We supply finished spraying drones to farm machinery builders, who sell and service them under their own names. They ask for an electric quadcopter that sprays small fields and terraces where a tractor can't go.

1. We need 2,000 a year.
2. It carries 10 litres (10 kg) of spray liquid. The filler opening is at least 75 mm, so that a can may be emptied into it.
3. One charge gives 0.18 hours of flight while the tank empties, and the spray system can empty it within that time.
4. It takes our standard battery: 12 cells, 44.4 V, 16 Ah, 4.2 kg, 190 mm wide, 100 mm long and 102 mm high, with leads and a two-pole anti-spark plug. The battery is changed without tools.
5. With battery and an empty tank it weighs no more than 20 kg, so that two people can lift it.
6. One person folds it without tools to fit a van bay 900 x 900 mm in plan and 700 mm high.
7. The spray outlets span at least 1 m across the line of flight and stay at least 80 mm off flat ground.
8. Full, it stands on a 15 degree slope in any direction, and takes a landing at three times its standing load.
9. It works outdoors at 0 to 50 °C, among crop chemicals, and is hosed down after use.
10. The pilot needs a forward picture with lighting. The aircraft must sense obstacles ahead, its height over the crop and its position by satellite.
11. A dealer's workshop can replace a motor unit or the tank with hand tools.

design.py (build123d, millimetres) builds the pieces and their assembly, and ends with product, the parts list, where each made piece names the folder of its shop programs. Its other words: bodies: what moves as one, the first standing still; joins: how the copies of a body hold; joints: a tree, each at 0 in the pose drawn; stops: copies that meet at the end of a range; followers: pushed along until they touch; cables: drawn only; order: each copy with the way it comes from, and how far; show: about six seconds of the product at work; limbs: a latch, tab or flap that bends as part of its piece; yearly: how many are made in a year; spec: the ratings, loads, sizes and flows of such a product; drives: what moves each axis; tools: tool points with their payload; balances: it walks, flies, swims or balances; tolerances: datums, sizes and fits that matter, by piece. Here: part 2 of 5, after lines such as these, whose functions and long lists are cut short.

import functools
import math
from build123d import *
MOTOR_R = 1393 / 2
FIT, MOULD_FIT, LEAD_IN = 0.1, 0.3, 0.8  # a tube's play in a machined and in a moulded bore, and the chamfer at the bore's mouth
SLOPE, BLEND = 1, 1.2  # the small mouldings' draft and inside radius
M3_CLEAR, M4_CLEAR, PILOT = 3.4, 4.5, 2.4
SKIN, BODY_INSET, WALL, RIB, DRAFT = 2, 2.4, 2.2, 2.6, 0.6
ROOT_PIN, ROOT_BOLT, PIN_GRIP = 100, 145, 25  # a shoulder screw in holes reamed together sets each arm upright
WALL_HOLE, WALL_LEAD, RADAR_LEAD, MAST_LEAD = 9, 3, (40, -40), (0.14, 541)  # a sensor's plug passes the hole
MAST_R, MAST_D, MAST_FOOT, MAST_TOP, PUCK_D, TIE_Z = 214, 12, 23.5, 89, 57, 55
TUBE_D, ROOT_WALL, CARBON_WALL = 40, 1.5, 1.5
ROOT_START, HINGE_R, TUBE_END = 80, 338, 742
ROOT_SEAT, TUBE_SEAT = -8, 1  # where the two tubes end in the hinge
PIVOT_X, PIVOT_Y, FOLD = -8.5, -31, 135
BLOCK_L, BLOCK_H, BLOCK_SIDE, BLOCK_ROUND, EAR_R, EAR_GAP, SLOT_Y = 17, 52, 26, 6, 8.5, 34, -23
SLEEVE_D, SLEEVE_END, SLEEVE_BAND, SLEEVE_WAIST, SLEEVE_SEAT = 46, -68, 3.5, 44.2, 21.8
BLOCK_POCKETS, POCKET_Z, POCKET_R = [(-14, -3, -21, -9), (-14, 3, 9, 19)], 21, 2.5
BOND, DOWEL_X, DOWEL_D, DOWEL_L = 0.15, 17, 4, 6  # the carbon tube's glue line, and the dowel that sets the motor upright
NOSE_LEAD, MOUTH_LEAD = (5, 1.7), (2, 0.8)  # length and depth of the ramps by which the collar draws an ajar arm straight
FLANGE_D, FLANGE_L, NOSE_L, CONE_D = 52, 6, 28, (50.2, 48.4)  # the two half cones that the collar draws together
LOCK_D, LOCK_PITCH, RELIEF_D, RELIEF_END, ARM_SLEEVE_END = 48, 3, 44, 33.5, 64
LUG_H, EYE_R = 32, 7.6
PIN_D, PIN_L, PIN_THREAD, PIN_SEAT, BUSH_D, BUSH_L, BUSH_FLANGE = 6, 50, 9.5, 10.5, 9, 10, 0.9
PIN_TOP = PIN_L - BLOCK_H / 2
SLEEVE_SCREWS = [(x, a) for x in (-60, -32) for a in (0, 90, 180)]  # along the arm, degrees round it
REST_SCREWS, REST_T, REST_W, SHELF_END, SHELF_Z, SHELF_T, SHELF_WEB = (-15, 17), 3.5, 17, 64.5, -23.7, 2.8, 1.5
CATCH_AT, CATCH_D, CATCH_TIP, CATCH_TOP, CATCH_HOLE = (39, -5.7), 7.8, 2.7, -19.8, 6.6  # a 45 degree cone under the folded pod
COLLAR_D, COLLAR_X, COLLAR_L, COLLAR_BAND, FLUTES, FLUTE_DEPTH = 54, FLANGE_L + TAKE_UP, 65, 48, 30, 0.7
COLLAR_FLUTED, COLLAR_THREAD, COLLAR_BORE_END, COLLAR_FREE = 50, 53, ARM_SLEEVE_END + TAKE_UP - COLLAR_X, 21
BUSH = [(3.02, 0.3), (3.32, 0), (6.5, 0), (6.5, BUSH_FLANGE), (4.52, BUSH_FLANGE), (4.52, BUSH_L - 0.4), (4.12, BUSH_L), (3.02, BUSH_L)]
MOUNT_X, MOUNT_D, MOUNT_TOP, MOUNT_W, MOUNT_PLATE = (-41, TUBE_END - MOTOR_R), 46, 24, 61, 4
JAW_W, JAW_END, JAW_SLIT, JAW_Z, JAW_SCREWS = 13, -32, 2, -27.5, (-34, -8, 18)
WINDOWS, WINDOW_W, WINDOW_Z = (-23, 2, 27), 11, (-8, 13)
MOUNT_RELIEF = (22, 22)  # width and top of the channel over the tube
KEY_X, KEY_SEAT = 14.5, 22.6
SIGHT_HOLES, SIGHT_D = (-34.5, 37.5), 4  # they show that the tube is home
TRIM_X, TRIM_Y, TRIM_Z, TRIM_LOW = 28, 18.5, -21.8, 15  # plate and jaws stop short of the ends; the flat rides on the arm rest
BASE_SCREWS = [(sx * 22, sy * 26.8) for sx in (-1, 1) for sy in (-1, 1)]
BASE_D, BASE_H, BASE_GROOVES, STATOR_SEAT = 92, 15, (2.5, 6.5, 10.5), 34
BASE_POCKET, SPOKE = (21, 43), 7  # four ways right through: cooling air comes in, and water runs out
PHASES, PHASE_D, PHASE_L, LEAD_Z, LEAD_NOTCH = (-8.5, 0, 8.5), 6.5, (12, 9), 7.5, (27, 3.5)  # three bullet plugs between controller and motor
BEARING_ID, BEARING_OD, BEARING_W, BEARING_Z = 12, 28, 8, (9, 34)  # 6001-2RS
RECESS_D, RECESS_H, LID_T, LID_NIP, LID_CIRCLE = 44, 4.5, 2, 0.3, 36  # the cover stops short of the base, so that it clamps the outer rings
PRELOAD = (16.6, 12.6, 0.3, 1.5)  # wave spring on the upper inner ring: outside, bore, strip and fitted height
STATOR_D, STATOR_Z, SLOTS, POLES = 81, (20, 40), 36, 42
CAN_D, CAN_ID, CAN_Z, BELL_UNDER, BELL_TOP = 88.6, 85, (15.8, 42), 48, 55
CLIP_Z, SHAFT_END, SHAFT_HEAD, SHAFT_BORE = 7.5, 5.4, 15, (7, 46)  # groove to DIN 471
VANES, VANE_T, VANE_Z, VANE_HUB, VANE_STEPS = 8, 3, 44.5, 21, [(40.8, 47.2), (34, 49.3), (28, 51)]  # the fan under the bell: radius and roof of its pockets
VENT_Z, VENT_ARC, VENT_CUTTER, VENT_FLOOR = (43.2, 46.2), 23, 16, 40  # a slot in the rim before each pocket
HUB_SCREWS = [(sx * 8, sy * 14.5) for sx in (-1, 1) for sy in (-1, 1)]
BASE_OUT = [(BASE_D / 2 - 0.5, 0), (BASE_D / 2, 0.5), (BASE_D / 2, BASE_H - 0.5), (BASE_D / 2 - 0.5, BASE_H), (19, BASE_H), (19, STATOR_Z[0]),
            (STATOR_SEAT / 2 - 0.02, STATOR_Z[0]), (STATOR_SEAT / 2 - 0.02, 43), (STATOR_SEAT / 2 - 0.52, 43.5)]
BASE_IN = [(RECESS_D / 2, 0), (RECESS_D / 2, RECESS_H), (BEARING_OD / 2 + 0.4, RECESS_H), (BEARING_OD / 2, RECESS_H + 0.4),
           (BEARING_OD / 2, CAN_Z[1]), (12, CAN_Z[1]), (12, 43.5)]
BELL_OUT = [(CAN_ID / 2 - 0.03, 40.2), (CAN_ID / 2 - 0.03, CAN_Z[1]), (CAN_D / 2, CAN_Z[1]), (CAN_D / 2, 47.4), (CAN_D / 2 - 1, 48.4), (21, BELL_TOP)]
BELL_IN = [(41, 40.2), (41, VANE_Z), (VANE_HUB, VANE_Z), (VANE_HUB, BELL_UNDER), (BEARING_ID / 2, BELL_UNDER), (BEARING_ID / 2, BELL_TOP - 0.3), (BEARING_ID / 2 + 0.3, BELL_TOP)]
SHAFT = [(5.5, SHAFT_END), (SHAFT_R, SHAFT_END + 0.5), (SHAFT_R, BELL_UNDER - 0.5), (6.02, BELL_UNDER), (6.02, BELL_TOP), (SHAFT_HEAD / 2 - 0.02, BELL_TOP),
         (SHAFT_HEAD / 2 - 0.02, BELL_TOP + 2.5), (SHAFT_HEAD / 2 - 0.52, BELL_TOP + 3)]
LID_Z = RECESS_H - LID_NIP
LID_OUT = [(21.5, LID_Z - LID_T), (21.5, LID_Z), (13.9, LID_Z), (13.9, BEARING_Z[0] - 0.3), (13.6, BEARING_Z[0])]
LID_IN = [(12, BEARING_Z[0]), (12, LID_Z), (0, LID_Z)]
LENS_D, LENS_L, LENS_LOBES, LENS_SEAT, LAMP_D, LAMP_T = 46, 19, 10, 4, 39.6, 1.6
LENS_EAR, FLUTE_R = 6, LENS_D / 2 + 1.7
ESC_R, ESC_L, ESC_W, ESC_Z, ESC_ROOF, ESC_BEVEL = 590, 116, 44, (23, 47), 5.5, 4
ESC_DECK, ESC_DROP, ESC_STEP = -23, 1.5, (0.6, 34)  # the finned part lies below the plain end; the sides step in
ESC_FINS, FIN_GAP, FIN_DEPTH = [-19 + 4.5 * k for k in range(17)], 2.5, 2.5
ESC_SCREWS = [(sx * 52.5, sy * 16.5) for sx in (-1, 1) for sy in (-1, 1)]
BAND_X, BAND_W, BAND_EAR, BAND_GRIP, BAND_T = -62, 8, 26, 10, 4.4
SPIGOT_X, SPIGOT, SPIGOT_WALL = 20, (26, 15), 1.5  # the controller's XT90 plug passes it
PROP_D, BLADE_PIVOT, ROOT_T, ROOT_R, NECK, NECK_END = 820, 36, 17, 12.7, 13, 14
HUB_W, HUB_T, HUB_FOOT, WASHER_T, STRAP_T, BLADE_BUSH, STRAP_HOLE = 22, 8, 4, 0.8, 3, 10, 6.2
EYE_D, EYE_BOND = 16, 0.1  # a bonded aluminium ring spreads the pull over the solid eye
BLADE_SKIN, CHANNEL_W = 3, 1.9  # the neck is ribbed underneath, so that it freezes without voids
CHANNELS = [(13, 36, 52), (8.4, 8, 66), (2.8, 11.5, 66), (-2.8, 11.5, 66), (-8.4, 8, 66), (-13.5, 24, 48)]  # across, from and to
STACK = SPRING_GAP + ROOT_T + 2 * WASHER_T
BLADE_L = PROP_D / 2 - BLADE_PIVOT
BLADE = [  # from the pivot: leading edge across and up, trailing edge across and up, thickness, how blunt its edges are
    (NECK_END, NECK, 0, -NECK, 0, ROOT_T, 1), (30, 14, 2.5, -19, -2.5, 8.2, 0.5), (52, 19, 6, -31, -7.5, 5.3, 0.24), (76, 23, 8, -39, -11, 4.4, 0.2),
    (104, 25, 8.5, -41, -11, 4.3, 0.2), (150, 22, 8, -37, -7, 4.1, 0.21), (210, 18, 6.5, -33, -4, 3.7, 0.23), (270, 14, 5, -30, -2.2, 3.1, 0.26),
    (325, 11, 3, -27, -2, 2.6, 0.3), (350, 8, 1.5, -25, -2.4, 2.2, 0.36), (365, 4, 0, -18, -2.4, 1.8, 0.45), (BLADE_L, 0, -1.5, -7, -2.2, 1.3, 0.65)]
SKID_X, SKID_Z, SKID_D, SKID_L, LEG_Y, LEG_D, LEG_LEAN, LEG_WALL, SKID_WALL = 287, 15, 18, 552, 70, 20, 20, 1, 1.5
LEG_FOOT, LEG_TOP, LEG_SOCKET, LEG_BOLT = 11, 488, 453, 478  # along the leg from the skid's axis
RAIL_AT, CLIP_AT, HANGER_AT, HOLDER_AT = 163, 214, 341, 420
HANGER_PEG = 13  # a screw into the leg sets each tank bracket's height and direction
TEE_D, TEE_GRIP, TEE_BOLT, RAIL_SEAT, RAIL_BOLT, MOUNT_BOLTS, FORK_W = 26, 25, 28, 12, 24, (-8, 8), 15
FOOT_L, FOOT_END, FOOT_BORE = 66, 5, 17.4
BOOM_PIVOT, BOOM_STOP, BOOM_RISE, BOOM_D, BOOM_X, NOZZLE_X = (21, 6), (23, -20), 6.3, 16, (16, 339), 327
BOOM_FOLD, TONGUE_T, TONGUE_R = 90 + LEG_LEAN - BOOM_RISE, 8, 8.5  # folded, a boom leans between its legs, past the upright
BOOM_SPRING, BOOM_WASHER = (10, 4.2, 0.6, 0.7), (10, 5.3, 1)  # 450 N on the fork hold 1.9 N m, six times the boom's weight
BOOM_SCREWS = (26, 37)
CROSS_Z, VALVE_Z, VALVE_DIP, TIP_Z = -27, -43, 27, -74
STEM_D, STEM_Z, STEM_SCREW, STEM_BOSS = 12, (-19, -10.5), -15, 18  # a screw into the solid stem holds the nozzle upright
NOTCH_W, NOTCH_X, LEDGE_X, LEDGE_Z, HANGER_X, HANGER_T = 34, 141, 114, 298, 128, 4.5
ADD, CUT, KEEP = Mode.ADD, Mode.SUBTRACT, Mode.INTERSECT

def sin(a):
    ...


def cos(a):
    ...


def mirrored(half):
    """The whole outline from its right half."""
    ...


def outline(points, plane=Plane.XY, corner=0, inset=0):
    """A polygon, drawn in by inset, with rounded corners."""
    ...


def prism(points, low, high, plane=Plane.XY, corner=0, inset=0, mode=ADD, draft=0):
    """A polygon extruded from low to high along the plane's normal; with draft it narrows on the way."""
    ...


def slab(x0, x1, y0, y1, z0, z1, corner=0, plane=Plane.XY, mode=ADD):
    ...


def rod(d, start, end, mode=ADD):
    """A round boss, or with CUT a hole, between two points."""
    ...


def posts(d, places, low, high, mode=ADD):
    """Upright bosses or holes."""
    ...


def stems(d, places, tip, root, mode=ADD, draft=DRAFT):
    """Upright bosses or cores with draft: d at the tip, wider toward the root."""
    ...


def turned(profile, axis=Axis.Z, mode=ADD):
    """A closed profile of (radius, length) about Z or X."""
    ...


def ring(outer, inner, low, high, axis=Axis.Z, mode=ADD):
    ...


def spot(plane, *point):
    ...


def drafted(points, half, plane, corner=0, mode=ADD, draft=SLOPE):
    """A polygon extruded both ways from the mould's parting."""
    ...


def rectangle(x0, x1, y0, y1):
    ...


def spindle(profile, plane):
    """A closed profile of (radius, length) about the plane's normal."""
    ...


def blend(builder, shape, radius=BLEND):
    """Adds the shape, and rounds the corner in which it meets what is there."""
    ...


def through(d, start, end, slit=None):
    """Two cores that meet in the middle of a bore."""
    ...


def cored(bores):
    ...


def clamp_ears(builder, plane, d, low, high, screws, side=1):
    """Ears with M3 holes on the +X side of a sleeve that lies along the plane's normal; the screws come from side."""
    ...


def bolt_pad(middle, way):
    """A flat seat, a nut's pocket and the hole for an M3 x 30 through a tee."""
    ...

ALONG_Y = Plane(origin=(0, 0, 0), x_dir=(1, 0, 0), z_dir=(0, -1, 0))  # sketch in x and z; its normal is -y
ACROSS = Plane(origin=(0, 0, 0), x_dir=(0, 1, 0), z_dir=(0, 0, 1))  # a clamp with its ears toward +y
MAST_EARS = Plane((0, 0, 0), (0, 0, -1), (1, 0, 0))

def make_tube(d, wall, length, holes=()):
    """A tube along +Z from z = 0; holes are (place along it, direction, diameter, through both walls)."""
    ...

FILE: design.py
# tubes are drawn along z; on an arm their x points up and their y to the pivot's side
ROOT_L = HINGE_R + ROOT_SEAT - ROOT_START
ROOT_HOLES = [(r - ROOT_START, (1, 0, 0), d, True) for r, d in ((ROOT_PIN, PIN_D), (ROOT_BOLT, M4_CLEAR))]
ROOT_TAPS = [(HINGE_R + x - ROOT_START, (round(sin(a)), -round(cos(a)), 0), 3, False) for x, a in SLEEVE_SCREWS]
CARBON_START = HINGE_R + TUBE_SEAT + 0.3
LEG_HOLES = [(TEE_BOLT - LEG_FOOT, (1, 0, 0), M3_CLEAR, True), (LEG_BOLT - LEG_FOOT, (0, 1, 0), M3_CLEAR, True), (HANGER_AT + HANGER_PEG - LEG_FOOT, (0, -1, 0), PILOT, False)]
SKID_HOLES = [(SKID_L / 2 + y, (1, 0, 0), M3_CLEAR, True) for y in (-LEG_Y, LEG_Y)]
RAIL_L = 2 * (LEG_Y - RAIL_SEAT)
RAIL_HOLES = [(RAIL_L / 2 + y, (1, 0, 0), M3_CLEAR, True) for y in (RAIL_BOLT - LEG_Y, LEG_Y - RAIL_BOLT)]
RAIL_HOLES += [(RAIL_L / 2 + y, (0, 1, 0), M3_CLEAR, True) for y in MOUNT_BOLTS]


def make_root_tube():
    return make_tube(TUBE_D, ROOT_WALL, ROOT_L, ROOT_HOLES + ROOT_TAPS)


def make_arm_tube():
    """Bought cut to length and machined in one setting: for the hinge's dowel, the controller's spigot, the two key screws and a sensor's plug."""
    holes = [(HINGE_R + DOWEL_X, (0, 1, 0), DOWEL_D + 0.05, False), (MOTOR_R + KEY_X, (0, 1, 0), 3.1, True), (MOTOR_R + WINDOWS[2], (0, -1, 0), WALL_HOLE, False)]
    middle, (a, b) = ESC_R + SPIGOT_X - CARBON_START, (size / 2 + 0.3 for size in SPIGOT)
    with BuildPart() as part:
        add(make_tube(TUBE_D, CARBON_WALL, TUBE_END + LENS_SEAT - 0.5 - CARBON_START, [(r - CARBON_START, *hole) for r, *hole in holes]))
        slab(-b, b, middle - a, middle + a, 0, TUBE_D, 3.8, Plane.YZ, CUT)
    return part.part


def make_leg():
    return make_tube(LEG_D, LEG_WALL, LEG_TOP - LEG_FOOT, LEG_HOLES)


def make_skid():
    return make_tube(SKID_D, SKID_WALL, SKID_L, SKID_HOLES)


def make_rail():
    return make_tube(SKID_D, LEG_WALL, RAIL_L, RAIL_HOLES)


def make_mast():
    return make_tube(MAST_D, 1, MAST_TOP - MAST_FOOT)


SOCKET_R = (TUBE_D + FIT) / 2
BOND_R = TUBE_D / 2 + BOND
TAPER = (CONE_D[0] - CONE_D[1]) / 2 / (NOSE_L - FLANGE_L)
CONE = [(CONE_D[0] / 2, FLANGE_L), (CONE_D[1] / 2, NOSE_L)]
ROOT_CONE = [CONE[0], (CONE_D[1] / 2 + TAPER * NOSE_LEAD[0], NOSE_L - NOSE_LEAD[0]), (CONE_D[1] / 2 - NOSE_LEAD[1], NOSE_L)]
ROOT_SLEEVE = [(SLEEVE_D / 2 - 0.6, SLEEVE_END), (SLEEVE_D / 2, SLEEVE_END + 0.6), (SLEEVE_D / 2, -BLOCK_L)]
ROOT_BORE = [(SOCKET_R + 0.5, SLEEVE_END), (SOCKET_R, SLEEVE_END + 0.5), (SOCKET_R, ROOT_SEAT), (18.5, ROOT_SEAT), (18.5, 0), (SOCKET_R + 0.1, 0), (SOCKET_R + 0.1, NOSE_L)]
ARM_SLEEVE = [(LOCK_D / 2, NOSE_L), (LOCK_D / 2, ARM_SLEEVE_END - 1.9), (LOCK_D / 2 - 1.9, ARM_SLEEVE_END)]
ARM_BORE = [(18.5, 0), (18.5, TUBE_SEAT), (BOND_R, TUBE_SEAT), (BOND_R, ARM_SLEEVE_END - 0.5), (BOND_R + 0.5, ARM_SLEEVE_END)]


def block_plan():
    with BuildSketch() as sketch:
        Polygon((-BLOCK_L, PIVOT_Y), (0, PIVOT_Y), (0, 0), (FLANGE_L, 0), (FLANGE_L, BLOCK_SIDE), (-BLOCK_L, BLOCK_SIDE), align=None)
        with Locations((PIVOT_X, PIVOT_Y)):
            Circle(EAR_R)
    return sketch.sketch


@functools.cache
def make_hinge_root():
    """Sleeve for the root tube, block with two ears, and one half of the locking cone."""
    with BuildPart() as part:
        turned(ROOT_SLEEVE + [(SLEEVE_D / 2, FLANGE_L)] + ROOT_CONE + [(0, NOSE_L), (0, SLEEVE_END)], Axis.X)
        ring(SLEEVE_D + 2, SLEEVE_WAIST, SLEEVE_END + SLEEVE_BAND, -BLOCK_L - 1, Axis.X, CUT)
        extrude(block_plan(), BLOCK_H / 2, both=True)
        fillet(part.edges().filter_by(Axis.X).group_by(Axis.Y)[-1], BLOCK_ROUND)
        slab(0, NOSE_L, -30, 0, -30, 30, mode=CUT)
        slab(-BLOCK_L, 0, -45, SLOT_Y, -EAR_GAP / 2, EAR_GAP / 2, mode=CUT)
        turned(ROOT_BORE + [(0, NOSE_L), (0, SLEEVE_END)], Axis.X, CUT)
        for pocket in BLOCK_POCKETS:
            for side in (-1, 1):
                slab(*pocket, side * POCKET_Z, side * BLOCK_H / 2, POCKET_R, mode=CUT)
        posts(PIN_D, [(PIVOT_X, PIVOT_Y)], -BLOCK_H / 2, BLOCK_H / 2, CUT)
        posts(PIN_SEAT, [(PIVOT_X, PIVOT_Y)], PIN_TOP, BLOCK_H / 2, CUT)
        for x, a in SLEEVE_SCREWS:
            way = Vector(0, cos(a), sin(a))
            rod(M3_CLEAR, Vector(x, 0, 0), Vector(x, 0, 0) + way * 24, CUT)
            rod(8, Vector(x, 0, 0) + way * SLEEVE_SEAT, Vector(x, 0, 0) + way * 24, CUT)
        for z in REST_SCREWS:
            rod(3, (PIVOT_X + 2, BLOCK_SIDE - 8, z), (PIVOT_X + 2, BLOCK_SIDE, z), CUT)
    return part.part


def lug_outline():
    """The lug from above; its heel lies on the floor of the root's slot when the arm is folded."""
    stop = PIVOT_Y - SLOT_Y
    heel = [(PIVOT_X - stop * cos(90 + FOLD) - t * sin(90 + FOLD), PIVOT_Y - stop * sin(90 + FOLD) + t * cos(90 + FOLD)) for t in (0.5, 7)]
    with BuildSketch() as sketch:
        Polygon((FLANGE_L, PIVOT_Y + EYE_R), (PIVOT_X, PIVOT_Y + EYE_R), (PIVOT_X - 5, PIVOT_Y - 4), *heel, (FLANGE_L, PIVOT_Y - 2), align=None)
        with Locations((PIVOT_X, PIVOT_Y)):
            Circle(EYE_R)
    return sketch.sketch


def flange_face():
    """The flange with the lug's root, in y and z."""
    with BuildSketch(Plane.YZ) as sketch:
        Circle(FLANGE_D / 2)
        Polygon((PIVOT_Y - 2, -LUG_H / 2), (0, -LUG_H / 2), (0, LUG_H / 2), (PIVOT_Y - 2, LUG_H / 2), align=None)
        fillet([v for v in sketch.vertices() if PIVOT_Y < v.X < -10], 5.5)
    return sketch.sketch


@functools.cache
def make_hinge_arm():
    """Socket for the carbon tube, with the lug, the other half of the cone and the collar's thread (M48 x 3)."""
    with BuildPart() as part:
        extrude(flange_face(), FLANGE_L, dir=(1, 0, 0))
        turned([(0, FLANGE_L)] + CONE + ARM_SLEEVE + [(0, ARM_SLEEVE_END)], Axis.X)
        ring(LOCK_D + 4, RELIEF_D, NOSE_L, RELIEF_END, Axis.X, CUT)
        turned(ARM_BORE + [(0, ARM_SLEEVE_END), (0, 0)], Axis.X, CUT)
        extrude(lug_outline(), LUG_H / 2, both=True)
        slab(-1, NOSE_L + 0.3, -0.05, 30, -30, 30, mode=CUT)
        posts(BUSH_D, [(PIVOT_X, PIVOT_Y)], -LUG_H / 2, LUG_H / 2, CUT)
        rod(DOWEL_D - 0.02, (DOWEL_X, 0, 0), (DOWEL_X, -FLANGE_D / 2, 0), CUT)
    return part.part


def make_hinge_bush():
    with BuildPart() as part:
        turned(BUSH)
    return part.part


COLLAR_OUT = [(COLLAR_D / 2, COLLAR_FLUTED), (COLLAR_BAND / 2 + 1.5, COLLAR_BORE_END + 2), (COLLAR_BAND / 2, COLLAR_BORE_END + 3), (COLLAR_BAND / 2, COLLAR_L - 1), (COLLAR_BAND / 2 - 1, COLLAR_L)]
COLLAR_MOUTH = CONE_D[0] / 2 - TAPER * (COLLAR_X + MOUTH_LEAD[0] - FLANGE_L)
COLLAR_IN = [(COLLAR_MOUTH + MOUTH_LEAD[1], 0), (COLLAR_MOUTH, MOUTH_LEAD[0]), (CONE_D[1] / 2, NOSE_L - COLLAR_X), (CONE_D[1] / 2, RELIEF_END - COLLAR_X),
             (LOCK_D / 2, RELIEF_END - COLLAR_X), (LOCK_D / 2, COLLAR_BORE_END), (20.5, COLLAR_BORE_END), (20.5, COLLAR_L)]


def collar_section():
    with BuildSketch() as sketch:
        Circle(COLLAR_D / 2)
        with PolarLocations(COLLAR_D / 2 + 1.8 - FLUTE_DEPTH, FLUTES):
            Circle(1.8, mode=CUT)
    return sketch.sketch


@functools.cache
def make_lock_collar():
    with BuildPart() as part:
        extrude(collar_section(), COLLAR_L)
        turned([(30, COLLAR_OUT[0][1])] + COLLAR_OUT + [(30, COLLAR_L)], mode=CUT)
        turned(COLLAR_IN + [(0, COLLAR_L), (0, 0)], mode=CUT)
    return part.part


def folded_pod():
    """Where the next arm's pod stands when it is folded, seen from this arm's hinge."""
    pivot = Pos(HINGE_R + PIVOT_X, PIVOT_Y)
    return Pos(-HINGE_R, 0) * Rot(0, 0, 90) * pivot * Rot(0, 0, -FOLD) * pivot.inverse() * Pos(MOTOR_R, 0)


CATCH = (folded_pod() * Pos(*CATCH_AT)).position


def catch_core():
    """Hollows the catch from below"""
    return Pos(CATCH) * spindle([(0, SHELF_Z - 4), (2, SHELF_Z - 4), (1.8, SHELF_Z + 0.4), (0.6, SHELF_Z + 1.6), (0, SHELF_Z + 1.6)], Plane.XY)


def make_arm_rest():
    """Springy shelf: the neighbour's folded pod rides over the cone at its tip, which snaps into a hole under the pod.
    The shelf gives 1.5 at a strain of 0.7 %, and the cone holds the pod with about 25 N."""
    x, y, face, under = PIVOT_X + 2, BLOCK_SIDE, BLOCK_SIDE + REST_T, SHELF_Z - SHELF_T
    section = [(face, SHELF_Z), (face, 21), (face + 2, 24), (face + 2, BLOCK_H / 2), (y - 3, BLOCK_H / 2), (y - 3, under), (SHELF_END, under), (SHELF_END, SHELF_Z)]
    with BuildPart() as part:
        with BuildSketch(Plane.YZ.offset(CATCH.X)) as side:
            add(outline(section))
            fillet(side.vertices().sort_by_distance((face, SHELF_Z, 0))[0], SHELF_WEB)
        for end in (x - REST_W / 2, x + REST_W / 2):
            extrude(side.sketch, abs(end - CATCH.X), dir=(end - CATCH.X, 0, 0), taper=DRAFT)
        slab(-30, 30, 0, y, -40, 40, mode=CUT)
        add(Pos(CATCH) * spindle([(0, SHELF_Z - 1), (CATCH_D / 2, SHELF_Z - 1), (CATCH_D / 2, CATCH_TOP - (CATCH_D - CATCH_TIP) / 2), (CATCH_TIP / 2, CATCH_TOP), (0, CATCH_TOP)], Plane.XY))
        add(catch_core(), mode=CUT)
        for z in REST_SCREWS:
            rod(M3_CLEAR, (x, y, z), (x, face + 1, z), CUT)
    return part.part


# ================================================================ pod
LENS_FLUTES = [(FLUTE_R * cos(360 * k / LENS_LOBES), FLUTE_R * sin(360 * k / LENS_LOBES)) for k in range(LENS_LOBES)]
LENS_SCREWS = [LENS_FLUTES[1], LENS_FLUTES[-1]]  # up and across; they lie in the two flutes beside the top one


def mount_section():
    """Profile of the tube clamp, in y and z."""
    with BuildSketch() as sketch:
        Circle(MOUNT_D / 2)
        with Locations((0, MOUNT_TOP - MOUNT_PLATE / 2)):
            RectangleRounded(MOUNT_W, MOUNT_PLATE, 0.8)
        Polygon((-20, 10), (20, 10), (TRIM_Y, MOUNT_TOP - MOUNT_PLATE), (-TRIM_Y, MOUNT_TOP - MOUNT_PLATE), align=None)
        with Locations((0, (JAW_END - 15) / 2)):
            RectangleRounded(JAW_W, -JAW_END - 15, 1)
        Circle(SOCKET_R, mode=CUT)
        with Locations((0, MOUNT_RELIEF[1] - 5)):
            RectangleRounded(MOUNT_RELIEF[0], 10, 3, mode=CUT)
        with Locations((0, JAW_END)):
            Rectangle(JAW_SLIT, 40, mode=CUT)
    return sketch.sketch


@functools.cache
def make_pod_mount():
    with BuildPart() as part:
        extrude(Plane.YZ.offset(MOUNT_X[0]) * mount_section(), MOUNT_X[1] - MOUNT_X[0], dir=(1, 0, 0))
        slab(TRIM_X, 60, -50, TRIM_Z, -JAW_W, JAW_W, 5, ALONG_Y, CUT)
        for sx in (-1, 1):
            for sy in (-1, 1):
                slab(sx * TRIM_X, sx * 60, TRIM_LOW, 40, sy * TRIM_Y, sy * MOUNT_W, 5, ALONG_Y, CUT)
        for x in WINDOWS:
            slab(x - WINDOW_W / 2, x + WINDOW_W / 2, *WINDOW_Z, -25, 25, 3.5, ALONG_Y, CUT)
        for x in JAW_SCREWS:
            rod(M4_CLEAR, (x, -JAW_W, JAW_Z), (x, 0, JAW_Z), CUT)
            rod(4, (x, 0, JAW_Z), (x, JAW_W, JAW_Z), CUT)
        rod(3, (KEY_X, -25, 0), (KEY_X, 25, 0), CUT)
        for z, y in LENS_SCREWS:
            rod(3, (MOUNT_X[1] - 6, y, z), (MOUNT_X[1], y, z), CUT)
        for x in SIGHT_HOLES:
            rod(SIGHT_D, (x, -25, 0), (x, 25, 0), CUT)
        posts(CATCH_HOLE, [CATCH_AT], -MOUNT_D / 2, 0, CUT)
        for side in (-1, 1):
            rod(8, (KEY_X, side * KEY_SEAT, 0), (KEY_X, side * 25, 0), CUT)
        posts(M3_CLEAR, BASE_SCREWS, MOUNT_TOP - MOUNT_PLATE, MOUNT_TOP, CUT)
    return part.part


LID_SCREWS = [(LID_CIRCLE / 2 * cos(a), LID_CIRCLE / 2 * sin(a)) for a in (0, 120, 240)]


def base_pockets():
    """Four kidney-shaped ways between the spokes that take the screws."""
    with BuildSketch() as sketch:
        Circle(BASE_POCKET[1])
        Circle(BASE_POCKET[0], mode=CUT)
        for x, y in BASE_SCREWS[:2]:
            Rectangle(100, SPOKE, rotation=math.degrees(math.atan2(y, x)), mode=CUT)
        fillet(sketch.vertices(), 4.5)
    return sketch.sketch


@functools.cache
def make_motor_base():
    """Ribbed base with the stator's hub; one bore takes both bearings against a lip."""
    with BuildPart() as part:
        turned(BASE_OUT + BASE_IN[::-1])
        for z in BASE_GROOVES:
            ring(BASE_D + 2, BASE_D - 3, z, z + 2, mode=CUT)
        extrude(base_pockets(), BASE_H, dir=(0, 0, 1), mode=CUT)
        slab(-BASE_D / 2, -BASE_POCKET[1] + 10, -LEAD_NOTCH[0] / 2, LEAD_NOTCH[0] / 2, LEAD_NOTCH[1], BASE_H, mode=CUT)
        posts(3, BASE_SCREWS, 0, 9, CUT)
        posts(3, LID_SCREWS, RECESS_H, RECESS_H + 8, CUT)
    return part.part


def make_bearing_cover():
    with BuildPart() as part:
        turned([(0, LID_Z - LID_T)] + LID_OUT + LID_IN)
        posts(M3_CLEAR, LID_SCREWS, 0, RECESS_H, CUT)
    return part.part


BEARING_SPACER = (BEARING_OD - 0.1, 24, BEARING_Z[1] - BEARING_Z[0] - BEARING_W)
SHAFT_SPACER = (16, BEARING_ID + 0.1, BELL_UNDER - BEARING_Z[1] - BEARING_W - PRELOAD[3])
PIVOT_BUSH, EYE_RING = (BLADE_BUSH - 0.2, 6.1, STACK), (EYE_D - 2 * EYE_BOND, BLADE_BUSH, ROOT_T - 0.2)


def make_ring(outer, inner, length):
    with BuildPart() as part:
        ring(outer, inner, 0, length)
    return part.part


def make_bearing_spacer():
    return make_ring(*BEARING_SPACER)


def make_shaft_spacer():
    return make_ring(*SHAFT_SPACER)


def make_blade_bush():
    return make_ring(*PIVOT_BUSH)


def make_blade_ring():
    return make_ring(*EYE_RING)


def make_disc_spring(outer, inner, thick, high):
    """Drawn as fitted."""
    with BuildPart() as part:
        turned([(inner / 2, 0), (outer / 2, high - thick), (outer / 2, high), (inner / 2, thick)])
    return part.part


def make_wave_spring():
    """Three waves with a gap; its free height is 2.15, and it is drawn 0.2 into the spacer that it presses on."""
    outer, inner, strip, high = PRELOAD
    swing = (high + 0.2 - strip) / 2
    with BuildPart() as part:
        for a in range(40, 381, 20):
            with BuildSketch(Plane(Rot(0, 0, a) * Pos((outer + inner) / 4, 0, strip / 2 + swing * (1 + cos(3 * a))) * Rot(90, 0, 0))):
                Rectangle((outer - inner) / 2, strip)
        loft()
    return part.part


def make_circlip():
    with BuildPart() as part:
        ring(16, 11.5, 0, 1)
        slab(5.2, 9.4, -3.6, 3.6, 0, 1, 1.5)
        posts(11.5, [(0, 0)], 0, 1, CUT)
        slab(0, 10, -0.5, 0.5, 0, 1, mode=CUT)
        posts(1.7, [(7.7, -2), (7.7, 2)], 0, 1, CUT)
    return part.part


def make_rotor_shaft():
    with BuildPart() as part:
        turned([(0, SHAFT_END)] + SHAFT + [(0, SHAFT[-1][1])])
        ring(13, 11.5, CLIP_Z, CLIP_Z + 1.1, mode=CUT)
        posts(SHAFT_BORE[0], [(0, 0)], SHAFT_END, SHAFT_BORE[1], CUT)
    return part.part


def vane_pockets(radius):
    """The room between the fan's vanes, out to the radius."""
    with BuildSketch() as sketch:
        Circle(radius)
        Circle(VANE_HUB - 0.5, mode=CUT)
        with PolarLocations(25, VANES, 180 / VANES):
            Rectangle(50, VANE_T, mode=CUT)
        fillet(sketch.vertices(), 3.1)
    return sketch.sketch


@functools.cache
def make_rotor_bell():
    """Its vanes draw air up through base and windings, and throw it out through the slots in its rim."""
    with BuildPart() as part:
        turned(BELL_OUT + BELL_IN[::-1])
        for radius, roof in VANE_STEPS:
            extrude(Pos(0, 0, VANE_Z) * vane_pockets(radius), roof - VANE_Z, dir=(0, 0, 1), mode=CUT)
        with BuildSketch(Plane.XY.offset(VENT_Z[0])):
            with PolarLocations(0, VANES):
                SlotArc(Edge.make_circle(VENT_FLOOR + VENT_CUTTER / 2, start_angle=-VENT_ARC / 2, end_angle=VENT_ARC / 2), VENT_CUTTER)
        extrude(amount=VENT_Z[1] - VENT_Z[0], mode=CUT)
        posts(3, HUB_SCREWS, BELL_UNDER, BELL_TOP, CUT)
    return part.part


@functools.cache
def make_stator_core():
    """Laminated teeth on a spoked carrier"""
    with BuildPart() as part:
        with BuildSketch(Plane.XY.offset(STATOR_Z[0])):
            Circle(STATOR_D / 2)
            with PolarLocations(0, SLOTS, 180 / SLOTS):
                Polygon((30.5, -1.2), (39.3, -1.95), (39.3, -0.7), (41, -0.7), (41, 0.7), (39.3, 0.7), (39.3, 1.95), (30.5, 1.2), align=None, mode=CUT)
            with PolarLocations(23, 8):
                RectangleRounded(7.5, 12, 2, mode=CUT)
            Circle(STATOR_SEAT / 2, mode=CUT)
        extrude(amount=STATOR_Z[1] - STATOR_Z[0])
    return part.part


@functools.cache
def make_stator_winding():
    """A coil on each tooth, joined by the ring of their leads"""
    low, high = STATOR_Z
    with BuildPart() as part:
        with BuildSketch(Plane.YZ.offset(31)) as coil:
            with Locations((0, (low + high) / 2)):
                Rectangle(5.1, high - low + 6)
                Rectangle(3.2, high - low, mode=CUT)
        one = extrude(coil.sketch, 7.6, dir=(1, 0, 0), mode=Mode.PRIVATE)
        with PolarLocations(0, SLOTS):
            add(one)
        ring(65, 59, low - 3.5, low - 1)
    return part.part


@functools.cache
def make_magnet_ring():
    """Steel can with its magnets."""
    with BuildPart() as part:
        ring(CAN_D, CAN_ID, *CAN_Z)
        with BuildSketch(Plane.XY.offset(STATOR_Z[0])):
            with PolarLocations(STATOR_D / 2 + 1.45, POLES):
                Rectangle(2, 4.8)
        extrude(amount=STATOR_Z[1] - STATOR_Z[0])
    return part.part


LENS_IN = [(TUBE_D / 2 + 0.15, 0), (TUBE_D / 2 + 0.05, LENS_SEAT + LAMP_T), (19, LENS_SEAT + LAMP_T), (18.8, LENS_L - 6), (16.5, LENS_L - 3), (0, LENS_L - 2.5)]


@functools.cache
def make_lamp_lens():
    """Lobed dome over the arm tube's end; it carries the lamp board, and two ears are screwed to the pod."""
    r = LENS_D / 2
    with BuildPart() as part:
        turned([(0, LENS_L), (r - 4.3, LENS_L - 0.5), (r - 0.3, LENS_L - 5), (r, 0)] + LENS_IN)
        stems(7, LENS_FLUTES, LENS_EAR, LENS_L, CUT)
        stems(6.6, LENS_SCREWS, LENS_EAR, 0)
        stems(M3_CLEAR, LENS_SCREWS, 0, LENS_EAR, CUT)
    return part.part


def make_lamp_board():
    with BuildPart() as part:
        posts(LAMP_D, [(0, 0)], 0, LAMP_T)
    return part.part

def esc_pocket():
    """The room in the case, between four corner bosses; it rises under the plain end"""
    with BuildPart() as part:
        with BuildSketch(Plane.XY.offset(ESC_Z[0])) as sketch:
            Rectangle(ESC_L - 18, ESC_W - 3.6)
            Rectangle(ESC_L - 3.6, ESC_W - 18)
        extrude(sketch.sketch, ESC_Z[1] - ESC_Z[0] - ESC_ROOF, dir=(0, 0, 1), taper=2)
        fillet([edge for edge in part.edges() if edge.bounding_box().size.Z > 1], 2.5)
        fillet(part.edges().group_by(Axis.Z)[-1], 1)
        prism(rectangle(11 - ESC_L / 2, ESC_DECK - 2.5, 5 - ESC_W / 2, ESC_W / 2 - 5), ESC_Z[1] - ESC_ROOF, ESC_Z[1] - 2.2, corner=4, draft=20)
        fillet(part.edges().group_by(Axis.Z)[-1], 1)
    return part.part


def housing_pins():
    """They core a lead for each screw's drill."""
    return [Solid.make_cone(1.2, 1, 4, Plane((x, y, ESC_Z[0]))) for x, y in ESC_SCREWS]


@functools.cache
def housing_casting():
    """Finned heat sink and case of the speed controller, as it leaves the die."""
    (low, top), a, b, (step, step_z) = ESC_Z, ESC_L / 2, ESC_W / 2, ESC_STEP
    deck, floor = top - ESC_DROP, top - ESC_DROP - FIN_DEPTH
    with BuildPart() as part:
        prism(rectangle(-a, a, -b, b), low, top, corner=1.5, draft=SLOPE)
        prism(mirrored([(b + 1, low), (b + 1, step_z - 1), (b - step, step_z + step), (b - step - 0.2, top - ESC_BEVEL), (b - step - ESC_BEVEL, top)]), -a, a, Plane.YZ, mode=KEEP)
        prism(mirrored([(a + 1, low), (a + 1, top - ESC_BEVEL - 1), (a - ESC_BEVEL, top)]), -b, b, ALONG_Y, mode=KEEP)
        prism([(ESC_DECK - 0.3, top), (ESC_DECK, deck), (a, deck), (a, top)], -b, b, ALONG_Y, mode=CUT)
        for x in ESC_FINS:
            prism([(x + dx, z) for dx, z in mirrored([(FIN_GAP / 2 - 0.2, floor), (FIN_GAP / 2 + 0.3, deck + FIN_DEPTH)])], -b, b, ALONG_Y, 0.5, mode=CUT)
        add([esc_pocket()] + housing_pins(), mode=CUT)
    return part.part


@functools.cache
def make_controller_housing():
    with BuildPart() as part:
        add(housing_casting())
        posts(3, ESC_SCREWS, ESC_Z[0], ESC_Z[0] + 8, CUT)
        posts(2.5, ESC_SCREWS, ESC_Z[0], ESC_Z[0] + 10, CUT)
        for y in PHASES:
            rod(PHASE_D + 0.1, (ESC_L / 2 - 4, y, MOUNT_TOP + LEAD_Z), (ESC_L / 2, y, MOUNT_TOP + LEAD_Z), CUT)
    return part.part


def make_phase_socket():
    """Insulated socket on a lead of the controller, bonded into the case's end; its mouth lies on z = 0"""
    with BuildPart() as part:
        posts(PHASE_D, [(0, 0)], -PHASE_L[0], 0)
        posts(4, [(0, 0)], -9, 0, CUT)
    return part.part


def make_phase_plug():
    """On a lead of the motor, which is long enough to plug in before the pod is slid home"""
    with BuildPart() as part:
        turned([(0, -8), (1.5, -8), (2.02, -7), (2.02, 0), (PHASE_D / 2, 0), (PHASE_D / 2, PHASE_L[1]), (0, PHASE_L[1])])
    return part.part


def make_speed_controller():
    """Its transistors lie against the housing's roof; two capacitors hang below"""
    roof = ESC_Z[1] - ESC_ROOF
    with BuildPart() as part:
        slab(-44, 44, -18, 18, roof - 3.9, roof - 2.3, 3)
        for x in range(-17, 39, 11):
            for y in (-8.5, 8.5):
                slab(x - 5, x + 5, y - 5.5, y + 5.5, roof - 2.3, roof)
        for y in (-8, 8):
            rod(12.5, (-41, y, roof - 10), (-14, y, roof - 10))
        slab(-8, 2, -5, 5, roof - 5.3, roof - 3.9)
    return part.part


DOWNWARD = Plane((0, 0, 0), (1, 0, 0), (0, 0, -1))  # sketch in x and -y; its normal is -z
SADDLE_LOW, SADDLE_FLOOR, LUG_Z = 11, 13, BAND_GRIP - BAND_T


def spigot(inset, low, high):
    a, b = (size / 2 - inset for size in SPIGOT)
    with BuildPart() as part:
        prism(rectangle(SPIGOT_X - a, SPIGOT_X + a, -b, b), -high, -low, DOWNWARD, 3.5 - inset, draft=SLOPE)
    return part.part


def saddle_underside():
    """What is cored from below: the tube's bed, the hollow of the lug and the wells for the case's screws."""
    with BuildPart() as part:
        prism(mirrored([(ESC_W / 2 - 2.6, 0), (ESC_W / 2 - 2.9, 23), (14, 35)]), BAND_X - 2, BAND_X + 2, Plane.YZ)
        prism(rectangle(BAND_X - 2, BAND_X + 1.8, -30, 30), 0, 40, draft=DRAFT, mode=KEEP)
        rod(TUBE_D, (-80, 0, 0), (80, 0, 0))
        stems(6.2, ESC_SCREWS, ESC_Z[0] - 3, 0)
        add(spigot(0, 16.5, ESC_Z[0]), mode=CUT)
    return part.part


@functools.cache
def make_controller_saddle():
    """Floor of the controller's case: it sits on the tube, and its spigot leads the wires into it."""
    a, b, top = ESC_L / 2, ESC_W / 2, ESC_Z[0]
    with BuildPart() as room:
        prism(rectangle(2.2 - a, a - 2.2, 2.2 - b, b - 2.2), -top - 1, -SADDLE_FLOOR, DOWNWARD, 2, draft=SLOPE)
        rod(TUBE_D + 4, (-a, 0, 0), (a, 0, 0), CUT)
        for x, y in ESC_SCREWS:
            prism(rectangle(x - math.copysign(4.8, x), math.copysign(a + 4, x), y - math.copysign(4.8, y), math.copysign(b + 4, y)), 0, top + 1, corner=4, inset=-0.2, draft=DRAFT, mode=CUT)
        add(spigot(0, 16.5, top + 1), mode=CUT)
    with BuildPart() as lug:
        prism(mirrored([(BAND_EAR + 4.2, LUG_Z), (BAND_EAR + 4, BAND_GRIP), (b + 0.2, BAND_GRIP), (b - 0.2, 24), (16, 38)]), BAND_X - 6, BAND_X + 6, Plane.YZ)
        fillet(lug.edges().filter_by(Axis.X).filter_by_position(Axis.Z, BAND_GRIP - 1, BAND_GRIP + 1).filter_by_position(Axis.Y, -b - 1, b + 1), 0.8)
        prism(rectangle(BAND_X - BAND_W / 2, BAND_X + BAND_W / 2, -40, 40), LUG_Z, 40, draft=DRAFT, mode=KEEP)
    with BuildPart() as part:
        prism(rectangle(-a, a, -b, b), SADDLE_LOW, top, corner=1.5, inset=-0.1, draft=DRAFT)
        add(room.part, mode=CUT)
        prism(rectangle(BAND_X, 1 - a, 1 - b, b - 1), SADDLE_LOW, top, draft=DRAFT)
        add([lug.part, spigot(0, 16.5, top)])
        add([saddle_underside(), spigot(SPIGOT_WALL, 16.5, top)], mode=CUT)
        posts(M3_CLEAR, ESC_SCREWS + [(BAND_X, -BAND_EAR), (BAND_X, BAND_EAR)], 0, top, CUT)
        posts(2, [(0, -18.2), (0, 18.2)], 0, SADDLE_FLOOR + 1, CUT)  # drains
    return part.part


def band_room():
    """The tube's bed, and the mouth that leads it in."""
    with BuildPart() as part:
        rod(TUBE_D, (-BAND_W, 0, 0), (BAND_W, 0, 0))
        prism(mirrored([(TUBE_D / 2 - 0.05, -1), (TUBE_D / 2 + 0.4, BAND_T), (TUBE_D / 2 + 0.4, TUBE_D)]), -BAND_W, BAND_W, Plane.YZ)
    return part.part


def make_controller_band():
    with BuildPart() as part:
        rod(TUBE_D + 5, (-BAND_W, 0, 0), (BAND_W, 0, 0))
        slab(-BAND_W, BAND_W, -40, 40, 0, 30, mode=CUT)
        slab(-BAND_W, BAND_W, -40, 40, 0, BAND_T)
        prism(rectangle(-BAND_W / 2, BAND_W / 2, -BAND_EAR - 4, BAND_EAR + 4), -BAND_T, 30, DOWNWARD, 2, draft=DRAFT, mode=KEEP)
        add(band_room(), mode=CUT)
        posts(M3_CLEAR, [(0, -BAND_EAR), (0, BAND_EAR)], 0, BAND_T, CUT)
    return part.part


# ================================================================ propeller
PIVOTS = [(-BLADE_PIVOT, 0), (BLADE_PIVOT, 0)]
STOP_X = BLADE_PIVOT - NECK


def hub_bar():
    with BuildSketch() as sketch:
        SlotCenterToCenter(2 * BLADE_PIVOT, HUB_W)
    return sketch.sketch


def hub_foot():
    with BuildSketch() as sketch:
        add(hub_bar())
        RectangleRounded(26, 39, 5)
        fillet([v for v in sketch.vertices() if abs(abs(v.X) - 13) < 0.01 and abs(abs(v.Y) - HUB_W / 2) < 0.01], 3.4)
    return sketch.sketch


@functools.cache
def make_propeller_hub():
    """Bar on an oblong foot; its two ribs stop the blades at a right angle and carry the strap."""
    with BuildPart() as part:
        extrude(hub_foot(), HUB_FOOT)
        extrude(hub_bar(), HUB_T + STACK)
        for side in (-1, 1):
            slab(side * STOP_X, side * 60, -12, 12, HUB_T, HUB_T + STACK, mode=CUT)
        slab(5 - STOP_X, STOP_X - 5, -12, 12, HUB_FOOT, HUB_T + STACK, mode=CUT)
        posts(SHAFT_HEAD, [(0, 0)], 0, HUB_FOOT, CUT)
        posts(M3_CLEAR, HUB_SCREWS, 0, HUB_FOOT, CUT)
        posts(6, PIVOTS, 0, HUB_T, CUT)
    return part.part


def strap_face():
    with BuildSketch() as sketch:
        Rectangle(2 * BLADE_PIVOT, 17)
        with Locations(*PIVOTS):
            RectangleRounded(21, 25, 7)
        with GridLocations(15, 0, 3, 1):
            Circle(2.5, mode=CUT)
    return sketch.sketch


def make_hub_strap():
    with BuildPart() as part:
        extrude(strap_face(), STRAP_T)
        posts(STRAP_HOLE, PIVOTS, 0, STRAP_T, CUT)
    return part.part


def blade_row(x):
    """The blade's sizes at x, on curves through its rows that don't overshoot them."""
    k = max(i for i in range(len(BLADE) - 1) if BLADE[i][0] <= x)
    rates = [[(v - u) / (b[0] - a[0]) for u, v in zip(a, b)] for a, b in zip(BLADE, BLADE[1:])]
    slopes = [[0] * 7] + [[2 * p * q / (p + q) if p * q > 0 else 0 for p, q in zip(a, b)] for a, b in zip(rates, rates[1:])] + [rates[-1]]
    step = BLADE[k + 1][0] - BLADE[k][0]
    t = (x - BLADE[k][0]) / step
    return [(1 + 2 * t) * (1 - t) ** 2 * a + t * (1 - t) ** 2 * step * p + t * t * (3 - 2 * t) * b + t * t * (t - 1) * step * q
            for a, b, p, q in zip(BLADE[k], BLADE[k + 1], slopes[k], slopes[k + 1])][1:]


def blade_skin(x, hand, side):
    """The upper (1) or lower (-1) edges of the aerofoil at x, from the leading to the trailing edge."""
    lead_y, lead_z, trail_y, trail_z, thick, blunt = blade_row(x)
    edge, lean = thick * blunt / 2, thick * blunt / 2 * math.tan(math.radians(1))
    belly = thick * (1 - blunt) * (0.88 if side > 0 else 0.12)
    form = [(0, 0), (0.06, 0.48), (0.17, 0.86), (0.33, 1), (0.55, 0.86), (0.78, 0.5), (1, 0)]
    lead, trail = Vector(x, hand * lead_y, lead_z), Vector(x, hand * trail_y, trail_z)
    points = [lead + (trail - lead) * c + Vector(0, hand * lean * (2 * c - 1), side * (edge + belly * h)) for c, h in form]
    return [Edge.make_line(lead, points[0]), Edge.make_spline(points, parameters=[c for c, _ in form]), Edge.make_line(points[-1], trail)]


def blade_stations(count):
    """Closer together at root and tip."""
    span = BLADE_L - NECK_END
    return [NECK_END + span * (k / count - 0.11 * sin(360 * k / count)) for k in range(count)] + [BLADE_L]


def blade_root(side):
    """The upper or lower half of the eye, with its draft."""
    with BuildPart() as part:
        faces = []
        for z, lean in ((0, 0), (side * ROOT_T / 2, ROOT_T / 2 * math.tan(math.radians(1)))):
            with BuildSketch(Plane.XY.offset(z)) as sketch:
                with BuildLine():
                    r, w = ROOT_R - lean, NECK - lean
                    Polyline((0, -r), (5, -w), (NECK_END, -w), (NECK_END, w), (5, w), (0, r))
                    back = [(-r * cos(12), sign * r * sin(12)) for sign in (1, -1)]  # a flat for the gate
                    RadiusArc((0, r), back[0], -r)
                    Line(*back)
                    RadiusArc(back[1], (0, -r), -r)
                make_face()
            faces.append(sketch.sketch)
        loft(faces, ruled=True)
        posts(EYE_D, [(0, 0)], -ROOT_T, ROOT_T, CUT)
    return part.part


@functools.cache
def blade_solid(hand):
    with BuildPart() as part:
        add(Solid.make_loft([Wire(blade_skin(x, hand, 1) + blade_skin(x, hand, -1)) for x in blade_stations(30)]))
        add([blade_root(1), blade_root(-1)])
    return part.part


def neck_channels(hand):
    """They run under the neck the way it is pulled, and leave ribs of 4 under a whole upper skin."""
    with BuildPart() as part:
        for y, start, end in CHANNELS:
            with BuildSketch(Plane.XY.offset(-12)):
                with Locations(((start + end) / 2, hand * y)):
                    SlotOverall(end - start, CHANNEL_W)
            extrude(amount=20, taper=DRAFT)
        add(Pos(0, 0, -BLADE_SKIN) * blade_solid(hand), mode=KEEP)
    return part.part


@functools.cache
def make_blade(hand):
    """It rises from the eye, so that its own pull offsets the thrust's bending there. It is gated behind the eye,
    so that the weld line lies on the unloaded side."""
    with BuildPart() as part:
        add(blade_solid(hand))
        add(neck_channels(hand), mode=CUT)
    return part.part


def make_blade_ccw():
    return make_blade(1)


def make_blade_cw():
    return make_blade(-1)


# ================================================================ landing gear and booms
SKID_TEE_BORES = through(SKID_D, (0, -22, 0), (0, 22, 0)) + [(LEG_D, (0, 0, 40), (0, 0, LEG_FOOT))]
SKID_TEE_WAY, RAIL_TEE_WAY = (LEG_D - 3, (0, 0, LEG_FOOT), (0, 0, 0)), (SKID_D - 3, (0, -RAIL_SEAT, 0), (0, 0, 0))  # they leave a shoulder for the tube's end


def make_skid_tee():
    r = TEE_D / 2
    with BuildPart() as socket:
        rod(TEE_D, (0, 0, -r), (0, 0, 40))
        fillet(socket.edges().filter_by(GeomType.CIRCLE).sort_by(Axis.Z)[0], r - 0.5)
    with BuildPart() as part:
        add(spindle([(0, -22), (r, -22), (r, -18.5), (r - 1.3, -17), (r - 1.3, 17), (r, 18.5), (r, 22), (0, 22)], ALONG_Y))
        blend(part, socket.part)
        bolt_pad((0, 0, 0), (1, 0, 0))
        bolt_pad((0, 0, TEE_BOLT), (1, 0, 0))
        cored(SKID_TEE_BORES)
        rod(*SKID_TEE_WAY, CUT)
    return part.part


RAIL_TEE_BORES = through(LEG_D, (0, 0, -17), (0, 0, 17), (0, 1, 0)) + [(SKID_D, (0, -32, 0), (0, -RAIL_SEAT, 0))]


def make_rail_tee():
    """Clamps on a leg; its socket points to -y."""
    with BuildPart() as part:
        rod(TEE_D, (0, 0, -17), (0, 0, 17))
        blend(part, Solid.make_cylinder(TEE_D / 2 - 1.3, 32, ALONG_Y))
        bolt_pad((0, -RAIL_BOLT, 0), (1, 0, 0))
        clamp_ears(part, ACROSS, LEG_D, -13, 13, [0], -1)
        cored(RAIL_TEE_BORES)
        rod(*RAIL_TEE_WAY, CUT)
    return part.part


CLIP_BORES, CLIP_SCREW, HOSE_EYE = through(LEG_D, (0, 0, -4), (0, 0, 24), (0, 1, 0)), 13.5, (-18, 14)


def make_hose_clip():
    with BuildPart() as part:
        turned([(0, -4), (12.2, -4), (TEE_D / 2, 4), (TEE_D / 2, 24), (0, 24)])
        blend(part, spindle([(0, -4), (6.9, -4), (7, 0), (6.9, 4), (0, 4)], Plane((0, *HOSE_EYE), z_dir=(1, 0, 0))), 0.8)
        add(spindle([(0, -7), (4.7, -7), (4.5, 0), (4.7, 7), (0, 7)], Plane((0, *HOSE_EYE), z_dir=(1, 0, 0))), mode=CUT)
        clamp_ears(part, ACROSS, LEG_D, 6, 21, [CLIP_SCREW], -1)
        cored(CLIP_BORES)
    return part.part


HANGER_ORIGIN = (SKID_X - HANGER_AT * sin(LEG_LEAN), SKID_Z + HANGER_AT * cos(LEG_LEAN))
HANGER_EARS = Plane(Rot(0, -LEG_LEAN, 0))
HANGER_SCREWS, HANGER_D, HANGER_L, HANGER_W = (7.5, 18.5), TEE_D, 26, 18
HANGER_BORES = through(LEG_D, (0, 0, 0), spot(HANGER_EARS, 0, 0, HANGER_L), HANGER_EARS.x_dir)
HANGER_SEAT = (HANGER_X - HANGER_ORIGIN[0], 0, LEDGE_Z - HANGER_ORIGIN[1])


@functools.cache
def tank_bracket_moulding():
    """Clamps on a leg; its arm, an I in section, reaches under a ledge of the tank."""
    (x, _, z), wall, half = HANGER_SEAT, NOTCH_X + 2 - HANGER_ORIGIN[0], HANGER_W / 2
    arm = [(x - 7, z), (wall, z), (wall, 11), (-12, 16), (-6, 2), (-13, -4.2), (wall + 13, z + 4), (wall + 6, z - HANGER_T), (x - 7, z - HANGER_T)]
    hollow = [(wall + 2.6, z - 1.6), (wall + 2.6, 9), (-18.6, 11), (-15.4, -2.8), (wall + 10.4, z + 5), (wall + 5, z - 1.6)]
    with BuildPart() as beam:
        drafted(arm, half, ALONG_Y, 1.5, draft=DRAFT)
    with BuildPart() as pocket:
        prism(hollow, -half, -1.3, ALONG_Y, 1.5, draft=SLOPE)
        fillet(pocket.edges().group_by(Axis.Y)[0], 1)
    with BuildPart() as part:
        rod(HANGER_D, (0, 0, 0), spot(HANGER_EARS, 0, 0, HANGER_L))
        clamp_ears(part, HANGER_EARS, LEG_D, 2, HANGER_L - 2, HANGER_SCREWS, -1)
        add(beam.part)
        add([pocket.part, mirror(pocket.part, Plane.XZ, mode=Mode.PRIVATE)], mode=CUT)
        posts(9, [(x, 0)], z - HANGER_T, z)
        for d, mode in ((6.5, ADD), (3, CUT)):
            rod(d, spot(HANGER_EARS, 0, 0, HANGER_PEG), spot(HANGER_EARS, 0, -HANGER_D / 2, HANGER_PEG), mode)
        cored(HANGER_BORES)
    return part.part


def make_tank_bracket():
    x, y, z = HANGER_SEAT
    with BuildPart() as part:
        add(tank_bracket_moulding())
        posts(M4_CLEAR, [(x, y)], z - HANGER_T, z, CUT)
    return part.part


def make_foot():
    """Ribbed rubber sleeve over the skid's end."""
    r = SKID_Z
    with BuildPart() as part:
        turned([(0, FOOT_L), (r - 3, FOOT_L), (r, FOOT_L - 3), (r, FOOT_L - 22), (r - 1.5, FOOT_L - 24), (r, FOOT_L - 26), (r, FOOT_L - 36), (r - 1.5, FOOT_L - 38), (r - 0.5, FOOT_L - 40),
                (r - 1, 8), (r - 4, 0), (FOOT_BORE / 2, 0), (FOOT_BORE / 2, FOOT_L - FOOT_END), (0, FOOT_L - FOOT_END)])
    return part.part


LEAD_CLIP, HOLDER_EARS, HOLDER_Z = (0, -17), Plane(Rot(0, 0, 180)), (-16, 16)
HOLDER_BORES = through(LEG_D, (0, 0, HOLDER_Z[0]), (0, 0, HOLDER_Z[1]), (-1, 0, 0))
PLUG_X, PLUG = 21, (14.9, 26.9)  # the QS8 socket's place and section


def clip_core():
    """The lead clip's bore and its mouth."""
    (x, y), low = LEAD_CLIP, HOLDER_Z[0]
    with BuildPart() as part:
        stems(6.8, [LEAD_CLIP], low + 9, low)
        prism(rectangle(x - 1.9, x + 1.9, y - 6, y), low, low + 9, draft=DRAFT)
    return part.part


def make_plug_holder():
    """Holds the battery socket outside a rear leg; a clip takes the leads of pump and meter."""
    (low, high), (a, b) = HOLDER_Z, (size / 2 + 0.1 for size in PLUG)
    with BuildPart() as clip:
        posts(10.6, [LEAD_CLIP], low, low + 9)
        prism(mirrored([(5.3, LEAD_CLIP[1]), (5.5, -9)]), low, low + 9)
        prism([(-30, low + 7), (-10, low + 8.4), (-10, low + 12), (-30, low + 12)], -8, 8, Plane.YZ, mode=CUT)
    with BuildPart() as part:
        rod(TEE_D, (0, 0, low), (0, 0, high))
        clamp_ears(part, HOLDER_EARS, LEG_D, -7, 7, [0])
        drafted(rectangle(6, PLUG_X + a + 2.2, low + 0.2, high - 0.2), 8, ALONG_Y, 3, draft=DRAFT)
        add(clip.part)
        for face in (ALONG_Y, Plane((0, 0, 0), (1, 0, 0), (0, 1, 0))):
            prism(rectangle(PLUG_X - a, PLUG_X + a, -b, b), -9, 0, face, 2.2, -0.1, CUT, DRAFT)
        add(clip_core(), mode=CUT)
        cored(HOLDER_BORES)
    return part.part


def make_battery_socket():
    a, b = (size / 2 for size in PLUG)
    with BuildPart() as part:
        slab(PLUG_X - a, PLUG_X + a, -b, b, -12, 14, 2.2, ALONG_Y)
        slab(PLUG_X - a + 2, PLUG_X + a - 2, 2 - b, b - 2, -12, 0, 2, ALONG_Y, CUT)
    return part.part


def make_battery_plug():
    a, b = (size / 2 for size in PLUG)
    with BuildPart() as part:
        slab(PLUG_X - a, PLUG_X + a, -b, b, -36, -12, 2.2, ALONG_Y)
        slab(PLUG_X - a + 1.98, PLUG_X + a - 1.98, 1.98 - b, b - 1.98, -12, 0, 2, ALONG_Y)
    return part.part


RAIL_ORIGIN = (SKID_X - RAIL_AT * sin(LEG_LEAN), SKID_Z + RAIL_AT * cos(LEG_LEAN))
RAIL_UP = (-sin(LEG_LEAN), 0, cos(LEG_LEAN))
BOOM_FRAME = Pos(BOOM_PIVOT[0], 0, BOOM_PIVOT[1]) * Rot(0, -BOOM_RISE, 0)
BOOM_EARS, RAIL_FRAME = Plane(BOOM_FRAME * MAST_EARS.location), Plane(Rot(0, -LEG_LEAN, 0) * ALONG_Y.location)
BOOM_BORES = [(BOOM_D, spot(BOOM_EARS, 0, 0, 46), spot(BOOM_EARS, 0, 0, BOOM_X[0]), BOOM_EARS.x_dir, 2)]
RAIL_HALF, FORK_FLOOR = 13.5, BOOM_PIVOT[0] * cos(LEG_LEAN) + BOOM_PIVOT[1] * sin(LEG_LEAN) - TONGUE_R


def rail_core():
    """The rail's bore in the boom mount, drafted from its middle."""
    r, mouth = SKID_D / 2 + FIT, SKID_D / 2 + FIT + RAIL_HALF * sin(DRAFT)
    half = [(mouth, RAIL_HALF - LEAD_IN), (mouth + LEAD_IN, RAIL_HALF), (0, RAIL_HALF)]
    return spindle([(x, -y) for x, y in half[::-1]] + [(r, 0)] + half, ALONG_Y)


def make_boom_mount():
    """Bolted on the rail. Its fork is drawn onto the boom socket's tongue by the pivot's spring, and the slot's floor stops the folded boom."""
    (x, z), (stop_x, stop_z), r = BOOM_PIVOT, BOOM_STOP, TEE_D / 2 - 1.2
    with BuildPart() as cheek:
        prism([(4, 10), (x + 2, z + 10), (x + 9, z + 4), (stop_x + 7, stop_z - 6), (stop_x - 6, stop_z - 7), (7, -8)], TONGUE_T / 2, FORK_W / 2, ALONG_Y, 3, draft=SLOPE)
    with BuildPart() as part:
        add(spindle([(0, -RAIL_HALF), (r - 0.2, -RAIL_HALF), (r, 0), (r - 0.2, RAIL_HALF), (0, RAIL_HALF)], ALONG_Y))
        prism([(6, -7), (FORK_FLOOR, -5), (FORK_FLOOR, 8), (6, 8.4)], -TONGUE_T / 2, TONGUE_T / 2, RAIL_FRAME)
        add([cheek.part, mirror(cheek.part, Plane.XZ, mode=Mode.PRIVATE)])
        for y in MOUNT_BOLTS:
            bolt_pad((0, y, 0), RAIL_UP)
        add(rail_core(), mode=CUT)
        for d, (x, z) in ((BOOM_SPRING[1], BOOM_PIVOT), (M3_CLEAR, BOOM_STOP)):
            rod(d, (x, -8, z), (x, 8, z), CUT)
    return part.part


def make_boom_socket():
    """Its tongue is round about the pivot, and cored from both sides; with the boom out, its tail lies on the lower bolt."""
    (x, z), (stop_x, stop_z), half, r = BOOM_PIVOT, BOOM_STOP, TONGUE_T / 2, BOOM_D / 2 + 2.7
    along = Pos(x, z) * Rot(0, 0, BOOM_RISE)
    with BuildSketch(ALONG_Y) as tongue:
        add(along * outline([(0, TONGUE_R - 1), (2, TONGUE_R), (14, TONGUE_R), (14, -TONGUE_R), (0, -5)]))
        add(outline([(x - 5, z - 5), (stop_x + 1.5, stop_z + 5), (stop_x + 1.5, stop_z - 4), (stop_x + 7, stop_z - 4), (x + 13, z - 6), (x + 9, z)], corner=1))
        with Locations((x, z)):
            Circle(TONGUE_R - 0.3)
    with BuildSketch(ALONG_Y.offset(1.3)) as hollow:
        add(along * outline([(0, -5), (2, 6), (10.5, 6), (10, -7), (5.6, -24.7), (3.2, -24.4)], corner=1))
        with Locations((x, z)):
            Circle(TONGUE_R - 2.3)
            Circle(BOOM_SPRING[1] / 2 + 2, mode=CUT)
    with BuildPart() as part:
        add(spindle([(0, 12.4), (r - 1, 13.2), (r, 14.2), (r, 46), (0, 46)], BOOM_EARS))
        clamp_ears(part, BOOM_EARS, BOOM_D, 20.5, 42.5, BOOM_SCREWS)
        extrude(tongue.sketch, half, both=True, taper=SLOPE)
        for sketch, way in ((hollow.sketch, -1), (mirror(hollow.sketch, Plane.XZ, mode=Mode.PRIVATE), 1)):
            extrude(sketch, half, dir=(0, way, 0), mode=CUT)
        cored(BOOM_BORES)
        rod(BOOM_SPRING[1], (x, -half, z), (x, half, z), CUT)
    return part.part


NOZZLE_EARS = Plane((0, 0, 0), (0, 0, 1), (1, 0, 0))
NOZZLE_BORES = [(BOOM_D, (-12, 0, 0), (BOOM_X[1] - NOZZLE_X, 0, 0), (0, 0, 1), 2), (STEM_D, (0, 0, STEM_Z[0]), (0, 0, STEM_Z[1]))]


def make_nozzle_clamp():
    """Its slit grips the boom; the socket below takes the nozzle's stem."""
    r = BOOM_D / 2 + 2.9
    with BuildPart() as part:
        turned([(0, -12), (r, -12), (r, 13.4), (r - 1, 14.4), (0, 15)], Axis.X)
        blend(part, Solid.make_cylinder(STEM_BOSS / 2, -STEM_Z[0], DOWNWARD))
        clamp_ears(part, NOZZLE_EARS, BOOM_D, -8, 8, [0])
        for d, mode in ((6, ADD), (3, CUT)):
            rod(d, (0, 0, STEM_SCREW), (0, -STEM_BOSS / 2, STEM_SCREW), mode)
        cored(NOZZLE_BORES)
    return part.part


VALVE = Pos(0, 0, VALVE_Z) * Rot(0, 90 + VALVE_DIP, 0)
VALVE_SEAT = 32
